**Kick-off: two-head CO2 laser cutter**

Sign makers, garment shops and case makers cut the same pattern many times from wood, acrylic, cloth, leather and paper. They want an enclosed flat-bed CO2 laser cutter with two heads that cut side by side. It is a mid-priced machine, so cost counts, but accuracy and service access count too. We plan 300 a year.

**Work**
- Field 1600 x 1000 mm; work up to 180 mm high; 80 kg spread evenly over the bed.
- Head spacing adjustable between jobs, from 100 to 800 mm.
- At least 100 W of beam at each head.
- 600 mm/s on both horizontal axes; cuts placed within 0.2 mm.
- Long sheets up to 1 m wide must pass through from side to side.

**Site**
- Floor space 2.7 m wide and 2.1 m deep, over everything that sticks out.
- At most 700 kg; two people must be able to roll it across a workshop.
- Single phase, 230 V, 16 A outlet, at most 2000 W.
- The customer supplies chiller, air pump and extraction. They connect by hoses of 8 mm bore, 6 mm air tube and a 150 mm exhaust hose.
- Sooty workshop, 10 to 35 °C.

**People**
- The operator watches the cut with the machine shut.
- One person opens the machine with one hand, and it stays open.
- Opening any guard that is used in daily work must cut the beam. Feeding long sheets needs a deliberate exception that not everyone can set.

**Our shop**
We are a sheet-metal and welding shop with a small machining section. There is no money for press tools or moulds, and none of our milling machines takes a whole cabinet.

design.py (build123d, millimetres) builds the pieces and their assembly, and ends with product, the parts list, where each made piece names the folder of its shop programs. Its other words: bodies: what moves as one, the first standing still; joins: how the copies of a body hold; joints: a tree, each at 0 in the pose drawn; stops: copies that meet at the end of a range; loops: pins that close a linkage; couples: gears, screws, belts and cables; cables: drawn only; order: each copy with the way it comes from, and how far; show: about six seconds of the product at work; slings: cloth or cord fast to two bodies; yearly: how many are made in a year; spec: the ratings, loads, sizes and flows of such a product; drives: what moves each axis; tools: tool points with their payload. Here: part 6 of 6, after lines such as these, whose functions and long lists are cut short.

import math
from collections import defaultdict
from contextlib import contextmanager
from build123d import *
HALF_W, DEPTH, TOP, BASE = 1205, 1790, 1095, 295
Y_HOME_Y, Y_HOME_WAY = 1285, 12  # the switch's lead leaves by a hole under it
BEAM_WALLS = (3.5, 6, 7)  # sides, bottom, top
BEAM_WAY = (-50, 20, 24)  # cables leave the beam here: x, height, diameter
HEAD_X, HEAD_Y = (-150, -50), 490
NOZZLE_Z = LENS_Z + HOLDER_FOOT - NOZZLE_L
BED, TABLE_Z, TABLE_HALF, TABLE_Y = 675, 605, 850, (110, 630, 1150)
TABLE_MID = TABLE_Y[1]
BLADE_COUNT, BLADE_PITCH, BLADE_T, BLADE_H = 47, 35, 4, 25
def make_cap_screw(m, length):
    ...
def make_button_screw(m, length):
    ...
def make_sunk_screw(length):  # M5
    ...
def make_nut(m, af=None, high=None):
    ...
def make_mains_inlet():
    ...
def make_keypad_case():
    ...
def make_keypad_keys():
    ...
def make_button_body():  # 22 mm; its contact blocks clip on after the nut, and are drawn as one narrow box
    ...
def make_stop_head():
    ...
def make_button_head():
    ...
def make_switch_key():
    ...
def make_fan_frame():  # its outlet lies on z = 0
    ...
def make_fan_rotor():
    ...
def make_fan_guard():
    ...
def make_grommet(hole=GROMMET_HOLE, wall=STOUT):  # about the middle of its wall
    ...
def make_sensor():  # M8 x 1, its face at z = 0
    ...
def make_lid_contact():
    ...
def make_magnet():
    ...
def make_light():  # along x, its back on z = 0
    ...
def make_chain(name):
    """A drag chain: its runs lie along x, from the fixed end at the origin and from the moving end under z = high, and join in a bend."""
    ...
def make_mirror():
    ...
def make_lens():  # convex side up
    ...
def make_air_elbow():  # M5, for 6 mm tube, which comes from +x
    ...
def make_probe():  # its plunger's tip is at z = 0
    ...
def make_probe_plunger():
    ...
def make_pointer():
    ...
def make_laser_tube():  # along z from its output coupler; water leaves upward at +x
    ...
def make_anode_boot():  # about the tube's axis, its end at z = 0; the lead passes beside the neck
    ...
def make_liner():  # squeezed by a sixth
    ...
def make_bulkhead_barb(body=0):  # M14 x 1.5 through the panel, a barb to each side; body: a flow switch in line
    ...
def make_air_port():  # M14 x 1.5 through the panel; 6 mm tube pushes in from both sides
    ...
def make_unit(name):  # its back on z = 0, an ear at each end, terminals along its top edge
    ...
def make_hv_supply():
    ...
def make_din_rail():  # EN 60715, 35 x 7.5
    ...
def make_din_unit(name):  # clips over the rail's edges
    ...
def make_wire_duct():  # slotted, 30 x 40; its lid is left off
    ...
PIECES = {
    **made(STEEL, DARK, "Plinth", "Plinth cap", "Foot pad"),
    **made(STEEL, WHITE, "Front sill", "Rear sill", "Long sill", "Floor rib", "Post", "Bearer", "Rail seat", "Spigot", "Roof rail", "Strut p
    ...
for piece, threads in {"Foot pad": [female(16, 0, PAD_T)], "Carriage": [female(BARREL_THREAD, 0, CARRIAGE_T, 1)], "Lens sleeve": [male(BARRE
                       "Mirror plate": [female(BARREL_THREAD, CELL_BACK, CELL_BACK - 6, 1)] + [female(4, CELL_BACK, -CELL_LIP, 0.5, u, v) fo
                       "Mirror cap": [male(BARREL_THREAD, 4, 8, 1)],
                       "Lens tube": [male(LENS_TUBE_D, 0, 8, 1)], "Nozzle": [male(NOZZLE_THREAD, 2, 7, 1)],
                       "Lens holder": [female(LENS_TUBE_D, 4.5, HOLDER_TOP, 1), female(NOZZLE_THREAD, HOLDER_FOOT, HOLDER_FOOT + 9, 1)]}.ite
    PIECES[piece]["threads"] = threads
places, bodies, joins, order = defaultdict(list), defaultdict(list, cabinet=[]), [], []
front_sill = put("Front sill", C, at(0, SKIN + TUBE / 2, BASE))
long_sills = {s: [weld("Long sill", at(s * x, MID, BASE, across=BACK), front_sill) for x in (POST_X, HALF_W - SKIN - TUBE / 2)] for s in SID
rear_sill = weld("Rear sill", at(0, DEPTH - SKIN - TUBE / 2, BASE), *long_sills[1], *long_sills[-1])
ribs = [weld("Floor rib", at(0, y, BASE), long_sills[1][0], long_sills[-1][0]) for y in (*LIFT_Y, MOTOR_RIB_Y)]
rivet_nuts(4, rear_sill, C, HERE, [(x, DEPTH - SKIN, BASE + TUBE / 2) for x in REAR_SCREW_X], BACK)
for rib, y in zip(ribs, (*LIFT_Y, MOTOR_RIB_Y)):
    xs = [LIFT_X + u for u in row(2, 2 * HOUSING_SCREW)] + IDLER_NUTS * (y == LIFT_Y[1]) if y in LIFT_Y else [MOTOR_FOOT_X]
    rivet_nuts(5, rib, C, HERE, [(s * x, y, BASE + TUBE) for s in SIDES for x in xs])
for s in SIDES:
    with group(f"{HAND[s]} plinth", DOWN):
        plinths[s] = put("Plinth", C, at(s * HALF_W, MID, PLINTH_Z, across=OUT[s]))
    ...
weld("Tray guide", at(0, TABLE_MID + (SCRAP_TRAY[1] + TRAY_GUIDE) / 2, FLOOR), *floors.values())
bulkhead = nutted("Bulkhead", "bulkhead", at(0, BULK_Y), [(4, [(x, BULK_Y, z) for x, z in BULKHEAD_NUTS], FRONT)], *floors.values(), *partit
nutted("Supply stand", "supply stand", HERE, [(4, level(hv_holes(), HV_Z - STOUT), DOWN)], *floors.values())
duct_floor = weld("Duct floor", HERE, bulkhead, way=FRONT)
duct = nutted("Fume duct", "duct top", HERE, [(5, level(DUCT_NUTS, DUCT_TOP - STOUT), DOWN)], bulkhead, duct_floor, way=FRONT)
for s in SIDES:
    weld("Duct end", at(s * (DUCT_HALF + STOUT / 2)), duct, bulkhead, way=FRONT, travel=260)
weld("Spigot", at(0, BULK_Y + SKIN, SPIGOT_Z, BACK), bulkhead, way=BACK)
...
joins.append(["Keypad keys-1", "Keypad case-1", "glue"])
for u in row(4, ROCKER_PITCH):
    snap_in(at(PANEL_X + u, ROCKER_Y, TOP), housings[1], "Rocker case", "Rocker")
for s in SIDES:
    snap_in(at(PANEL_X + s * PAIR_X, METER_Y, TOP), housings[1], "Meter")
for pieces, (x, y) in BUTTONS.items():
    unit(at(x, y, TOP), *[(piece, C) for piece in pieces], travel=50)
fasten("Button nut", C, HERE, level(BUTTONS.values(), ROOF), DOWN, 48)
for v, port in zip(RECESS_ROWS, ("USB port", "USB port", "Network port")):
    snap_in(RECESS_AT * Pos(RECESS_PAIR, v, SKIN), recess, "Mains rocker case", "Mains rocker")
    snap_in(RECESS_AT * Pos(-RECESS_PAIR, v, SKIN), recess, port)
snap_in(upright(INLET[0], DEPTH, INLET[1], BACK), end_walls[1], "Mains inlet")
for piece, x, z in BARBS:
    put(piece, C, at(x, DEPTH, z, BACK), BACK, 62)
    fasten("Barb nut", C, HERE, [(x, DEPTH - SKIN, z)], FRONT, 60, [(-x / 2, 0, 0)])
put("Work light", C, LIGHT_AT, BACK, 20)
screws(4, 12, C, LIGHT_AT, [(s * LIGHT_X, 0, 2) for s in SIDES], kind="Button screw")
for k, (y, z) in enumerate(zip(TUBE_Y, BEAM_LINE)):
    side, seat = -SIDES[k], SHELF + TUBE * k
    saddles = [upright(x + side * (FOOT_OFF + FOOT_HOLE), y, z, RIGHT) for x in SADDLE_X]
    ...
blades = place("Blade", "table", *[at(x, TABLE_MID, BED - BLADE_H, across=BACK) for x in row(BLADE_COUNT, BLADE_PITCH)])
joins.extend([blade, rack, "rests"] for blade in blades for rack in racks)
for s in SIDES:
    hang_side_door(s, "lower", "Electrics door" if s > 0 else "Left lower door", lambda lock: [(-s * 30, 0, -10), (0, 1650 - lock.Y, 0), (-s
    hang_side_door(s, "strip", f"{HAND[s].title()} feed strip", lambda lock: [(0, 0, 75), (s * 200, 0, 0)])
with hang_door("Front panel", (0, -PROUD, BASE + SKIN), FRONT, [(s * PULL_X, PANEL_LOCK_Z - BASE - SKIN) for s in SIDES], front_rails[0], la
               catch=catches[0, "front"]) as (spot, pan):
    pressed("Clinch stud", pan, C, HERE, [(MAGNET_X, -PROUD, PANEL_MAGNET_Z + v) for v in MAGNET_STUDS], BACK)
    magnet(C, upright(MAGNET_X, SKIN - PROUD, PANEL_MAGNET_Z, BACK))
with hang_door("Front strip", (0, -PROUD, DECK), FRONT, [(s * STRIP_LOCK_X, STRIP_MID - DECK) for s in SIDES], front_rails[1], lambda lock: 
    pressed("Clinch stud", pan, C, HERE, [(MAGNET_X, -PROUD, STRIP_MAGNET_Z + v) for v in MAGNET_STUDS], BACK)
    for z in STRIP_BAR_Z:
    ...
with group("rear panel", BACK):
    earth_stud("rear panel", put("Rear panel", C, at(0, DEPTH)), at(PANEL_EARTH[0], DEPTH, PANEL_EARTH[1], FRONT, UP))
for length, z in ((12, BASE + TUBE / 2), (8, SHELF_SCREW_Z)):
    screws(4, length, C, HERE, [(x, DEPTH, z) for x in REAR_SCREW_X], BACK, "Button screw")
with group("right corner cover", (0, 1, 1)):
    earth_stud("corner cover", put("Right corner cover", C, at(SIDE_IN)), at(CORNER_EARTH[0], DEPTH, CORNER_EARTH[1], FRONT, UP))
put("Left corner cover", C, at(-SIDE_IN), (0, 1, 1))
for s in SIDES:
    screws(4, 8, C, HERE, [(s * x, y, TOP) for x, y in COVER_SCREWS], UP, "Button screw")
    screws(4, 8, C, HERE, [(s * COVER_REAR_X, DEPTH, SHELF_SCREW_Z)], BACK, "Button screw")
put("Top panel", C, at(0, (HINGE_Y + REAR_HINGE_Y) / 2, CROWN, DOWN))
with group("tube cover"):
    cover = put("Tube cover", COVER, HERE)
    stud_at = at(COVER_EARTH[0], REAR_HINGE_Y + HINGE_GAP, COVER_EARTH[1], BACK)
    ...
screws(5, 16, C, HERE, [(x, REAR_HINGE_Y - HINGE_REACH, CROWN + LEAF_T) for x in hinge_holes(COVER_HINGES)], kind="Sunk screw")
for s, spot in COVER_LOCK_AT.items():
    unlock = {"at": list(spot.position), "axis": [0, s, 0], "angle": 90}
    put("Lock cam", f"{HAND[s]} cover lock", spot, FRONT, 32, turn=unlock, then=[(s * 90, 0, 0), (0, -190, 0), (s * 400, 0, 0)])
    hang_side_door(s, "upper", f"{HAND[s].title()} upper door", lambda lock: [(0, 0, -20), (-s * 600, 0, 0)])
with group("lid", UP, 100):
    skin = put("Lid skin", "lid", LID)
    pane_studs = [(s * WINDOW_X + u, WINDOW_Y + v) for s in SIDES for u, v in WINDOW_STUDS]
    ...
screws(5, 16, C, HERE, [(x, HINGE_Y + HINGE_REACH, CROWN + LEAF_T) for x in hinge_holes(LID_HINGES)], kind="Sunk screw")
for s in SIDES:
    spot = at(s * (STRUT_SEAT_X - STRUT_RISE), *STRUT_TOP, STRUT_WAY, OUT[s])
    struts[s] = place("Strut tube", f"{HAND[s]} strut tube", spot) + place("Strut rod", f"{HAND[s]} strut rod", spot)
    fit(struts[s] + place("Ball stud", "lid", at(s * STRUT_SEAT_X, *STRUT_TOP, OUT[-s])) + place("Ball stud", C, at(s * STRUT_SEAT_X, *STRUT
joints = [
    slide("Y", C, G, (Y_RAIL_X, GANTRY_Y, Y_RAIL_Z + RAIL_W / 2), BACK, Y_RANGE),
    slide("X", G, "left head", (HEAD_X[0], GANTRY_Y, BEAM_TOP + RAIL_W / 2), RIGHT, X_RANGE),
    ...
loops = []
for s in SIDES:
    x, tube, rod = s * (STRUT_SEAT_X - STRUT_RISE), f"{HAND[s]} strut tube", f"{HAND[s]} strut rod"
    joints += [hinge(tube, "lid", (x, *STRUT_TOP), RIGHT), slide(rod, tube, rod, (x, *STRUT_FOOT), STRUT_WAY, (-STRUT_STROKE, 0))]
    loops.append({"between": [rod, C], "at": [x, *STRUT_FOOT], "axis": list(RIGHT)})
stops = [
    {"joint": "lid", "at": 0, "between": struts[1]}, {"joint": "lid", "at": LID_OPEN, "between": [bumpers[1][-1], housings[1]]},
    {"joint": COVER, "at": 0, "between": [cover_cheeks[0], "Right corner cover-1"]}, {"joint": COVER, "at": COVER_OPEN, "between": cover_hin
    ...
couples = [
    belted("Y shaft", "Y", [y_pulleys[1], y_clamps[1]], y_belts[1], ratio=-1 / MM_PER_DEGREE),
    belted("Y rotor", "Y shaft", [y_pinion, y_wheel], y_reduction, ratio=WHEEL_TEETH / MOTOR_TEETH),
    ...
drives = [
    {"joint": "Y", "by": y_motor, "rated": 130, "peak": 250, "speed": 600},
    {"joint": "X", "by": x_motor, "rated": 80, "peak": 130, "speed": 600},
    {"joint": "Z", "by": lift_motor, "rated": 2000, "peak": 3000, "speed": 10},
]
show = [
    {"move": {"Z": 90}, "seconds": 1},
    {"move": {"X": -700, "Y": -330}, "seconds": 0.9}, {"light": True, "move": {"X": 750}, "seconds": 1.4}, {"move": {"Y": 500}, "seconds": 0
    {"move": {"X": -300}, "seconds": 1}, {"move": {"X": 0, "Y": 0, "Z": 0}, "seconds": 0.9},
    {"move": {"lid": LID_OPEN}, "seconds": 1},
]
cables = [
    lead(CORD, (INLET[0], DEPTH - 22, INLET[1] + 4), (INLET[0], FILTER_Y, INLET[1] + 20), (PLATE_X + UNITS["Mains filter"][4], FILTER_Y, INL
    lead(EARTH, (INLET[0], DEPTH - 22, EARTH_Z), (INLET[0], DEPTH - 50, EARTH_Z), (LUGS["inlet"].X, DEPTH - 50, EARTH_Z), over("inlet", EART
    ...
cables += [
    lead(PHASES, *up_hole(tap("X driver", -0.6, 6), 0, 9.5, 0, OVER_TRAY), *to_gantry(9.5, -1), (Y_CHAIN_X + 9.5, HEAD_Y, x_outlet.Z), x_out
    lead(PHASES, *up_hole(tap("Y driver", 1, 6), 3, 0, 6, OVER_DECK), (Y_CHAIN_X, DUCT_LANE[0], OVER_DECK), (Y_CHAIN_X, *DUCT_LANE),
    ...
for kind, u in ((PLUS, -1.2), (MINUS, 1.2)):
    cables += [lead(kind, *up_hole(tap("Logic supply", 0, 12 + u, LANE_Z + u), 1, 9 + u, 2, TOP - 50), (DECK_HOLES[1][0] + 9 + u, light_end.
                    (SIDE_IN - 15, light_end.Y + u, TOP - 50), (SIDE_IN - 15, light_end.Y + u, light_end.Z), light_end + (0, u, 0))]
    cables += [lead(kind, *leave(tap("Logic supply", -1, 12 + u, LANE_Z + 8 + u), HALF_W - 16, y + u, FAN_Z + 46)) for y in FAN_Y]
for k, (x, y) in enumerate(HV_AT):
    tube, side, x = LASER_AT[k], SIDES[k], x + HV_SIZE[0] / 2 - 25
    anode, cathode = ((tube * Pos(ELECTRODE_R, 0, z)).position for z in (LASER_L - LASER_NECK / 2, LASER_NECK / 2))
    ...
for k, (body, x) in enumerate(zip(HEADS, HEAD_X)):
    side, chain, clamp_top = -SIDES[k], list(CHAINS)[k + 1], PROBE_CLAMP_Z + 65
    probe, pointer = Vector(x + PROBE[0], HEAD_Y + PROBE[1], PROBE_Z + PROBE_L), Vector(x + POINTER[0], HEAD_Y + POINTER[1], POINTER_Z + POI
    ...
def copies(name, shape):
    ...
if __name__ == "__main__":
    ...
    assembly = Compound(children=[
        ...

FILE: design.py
        *copies("Mains inlet", make_mains_inlet()),  # Mains inlet
        *copies("Keypad case", make_keypad_case()),  # Keypad case
        *copies("Keypad keys", make_keypad_keys()),  # Keypad keys
        *copies("Stop body", make_button_body()),  # Stop body
        *copies("Stop head", make_stop_head()),  # Stop head
        *copies("Start body", make_button_body()),  # Start body
        *copies("Button head", make_button_head()),  # Button head
        *copies("Key switch body", make_button_body()),  # Key switch body
        *copies("Switch key", make_switch_key()),  # Switch key
        *copies("Button nut", make_nut(22, 27, 6)),  # Button nut
        *copies("Fan frame", make_fan_frame()),  # Fan frame
        *copies("Fan rotor", make_fan_rotor()),  # Fan rotor
        *copies("Fan guard", make_fan_guard()),  # Fan guard
        *copies("Grommet", make_grommet()),  # Grommet
        *copies("Beam grommet", make_grommet(BEAM_WAY[2], BEAM_WALLS[0])),  # Beam grommet
        *copies("Sensor grommet", make_grommet(Y_HOME_WAY, 3)),  # Sensor grommet
        *copies("Home sensor", make_sensor()),  # Home sensor
        *copies("Lid contact", make_lid_contact()),  # Lid contact
        *copies("Lid magnet", make_magnet()),  # Lid magnet
        *copies("Work light", make_light()),  # Work light
        *copies("Left chain", make_chain("Left chain")),  # Left chain
        *copies("Right chain", make_chain("Right chain")),  # Right chain
        *copies("Y chain", make_chain("Y chain")),  # Y chain
        *copies("Mirror", make_mirror()),  # Mirror
        *copies("Lens", make_lens()),  # Lens
        *copies("Air elbow", make_air_elbow()),  # Air elbow
        *copies("Probe", make_probe()),  # Probe
        *copies("Probe plunger", make_probe_plunger()),  # Probe plunger
        *copies("Pointer", make_pointer()),  # Pointer
        *copies("Laser tube", make_laser_tube()),  # Laser tube
        *copies("Anode boot", make_anode_boot()),  # Anode boot
        *copies("Liner", make_liner()),  # Liner
        *copies("Bulkhead barb", make_bulkhead_barb()),  # Bulkhead barb
        *copies("Air port", make_air_port()),  # Air port
        *copies("Flow switch", make_bulkhead_barb(30)),  # Flow switch
        *copies("Barb nut", make_nut(14, 19, 4)),  # Barb nut
        *copies("Controller", make_unit("Controller")),  # Controller
        *copies("X driver", make_unit("X driver")),  # X driver
        *copies("Y driver", make_unit("Y driver")),  # Y driver
        *copies("Lift driver", make_unit("Lift driver")),  # Lift driver
        *copies("Logic supply", make_unit("Logic supply")),  # Logic supply
        *copies("Motor supply", make_unit("Motor supply")),  # Motor supply
        *copies("Mains filter", make_unit("Mains filter")),  # Mains filter
        *copies("Wireless module", make_unit("Wireless module")),  # Wireless module
        *copies("HV supply", make_hv_supply()),  # HV supply
        *copies("DIN rail", make_din_rail()),  # DIN rail
        *copies("Breaker", make_din_unit("Breaker")),  # Breaker
        *copies("Contactor", make_din_unit("Contactor")),  # Contactor
        *copies("Terminals", make_din_unit("Terminals")),  # Terminals
        *copies("Wire duct", make_wire_duct()),  # Wire duct
        *copies("Screw M8x16", make_cap_screw(8, 16)),  # Screw M8x16
        *copies("Nut M16", make_nut(16)),  # Nut M16
        *copies("Screw M5x12", make_cap_screw(5, 12)),  # Screw M5x12
        *copies("Screw M5x25", make_cap_screw(5, 25)),  # Screw M5x25

        *copies("Screw M5x20", make_cap_screw(5, 20)),  # Screw M5x20
        *copies("Screw M6x20", make_cap_screw(6, 20)),  # Screw M6x20
        *copies("Nut M6", make_nut(6)),  # Nut M6
        *copies("Screw M6x16 with nylon patch", make_cap_screw(6, 16)),  # Screw M6x16 with nylon patch
        *copies("Screw M5x30", make_cap_screw(5, 30)),  # Screw M5x30
        *copies("Screw M8x60", make_cap_screw(8, 60)),  # Screw M8x60
        *copies("Screw M4x16", make_cap_screw(4, 16)),  # Screw M4x16
        *copies("Button screw M6x30", make_button_screw(6, 30)),  # Button screw M6x30
        *copies("Nut M5", make_nut(5)),  # Nut M5
        *copies("Screw M5x16", make_cap_screw(5, 16)),  # Screw M5x16
        *copies("Screw M8x45", make_cap_screw(8, 45)),  # Screw M8x45
        *copies("Screw M8x50", make_cap_screw(8, 50)),  # Screw M8x50
        *copies("Screw M4x20", make_cap_screw(4, 20)),  # Screw M4x20
        *copies("Button screw M4x12", make_button_screw(4, 12)),  # Button screw M4x12
        *copies("Screw M4x14", make_cap_screw(4, 14)),  # Screw M4x14
        *copies("Screw M3x25 with nylon patch", make_cap_screw(3, 25)),  # Screw M3x25 with nylon patch
        *copies("Screw M4x8 with nylon patch", make_cap_screw(4, 8)),  # Screw M4x8 with nylon patch
        *copies("Screw M4x60", make_cap_screw(4, 60)),  # Screw M4x60
        *copies("Screw M4x12", make_cap_screw(4, 12)),  # Screw M4x12
        *copies("Button screw M3x6", make_button_screw(3, 6)),  # Button screw M3x6
        *copies("Button screw M4x8 with nylon patch", make_button_screw(4, 8)),  # Button screw M4x8 with nylon patch
        *copies("Button screw M3x8", make_button_screw(3, 8)),  # Button screw M3x8
        *copies("Button screw M4x35 with nylon patch", make_button_screw(4, 35)),  # Button screw M4x35 with nylon patch
        *copies("Nut M4", make_nut(4)),  # Nut M4
        *copies("Sunk screw M5x10", make_sunk_screw(10)),  # Sunk screw M5x10
        *copies("Sunk screw M5x16", make_sunk_screw(16)),  # Sunk screw M5x16
        *copies("Screw M6x50", make_cap_screw(6, 50)),  # Screw M6x50
    ])

product = {
    "name": "Two-head CO2 laser cutter, 1600 x 1000",
    "yearly": 300,
    "pieces": PIECES,
    "bodies": dict(bodies),
    "joins": joins,
    "joints": joints,
    "stops": stops,
    "loops": loops,
    "couples": couples,
    "slings": chains,
    "drives": drives,
    "tools": [{"on": nozzle, "at": [x, HEAD_Y, NOZZLE_Z], "payload_kg": 0} for nozzle, x in zip(nozzles, HEAD_X)] + [{"on": blades[BLADE_COUNT // 2], "at": [0, TABLE_MID, BED], "payload_kg": 80}],
    "cables": cables,
    "order": order,
    "show": show,
    "spec": {"size": [2 * HALF_W, None, None], "grams": 590000, "volts": 230, "watts": 2000,
             "flows": [{"of": "air", "bar": 1, "in": list((elbow * Pos(3, 0, 10)).position), "out": [x, HEAD_Y, NOZZLE_Z + 1], "bore": 2} for elbow, x in zip(elbows, HEAD_X)]},
}
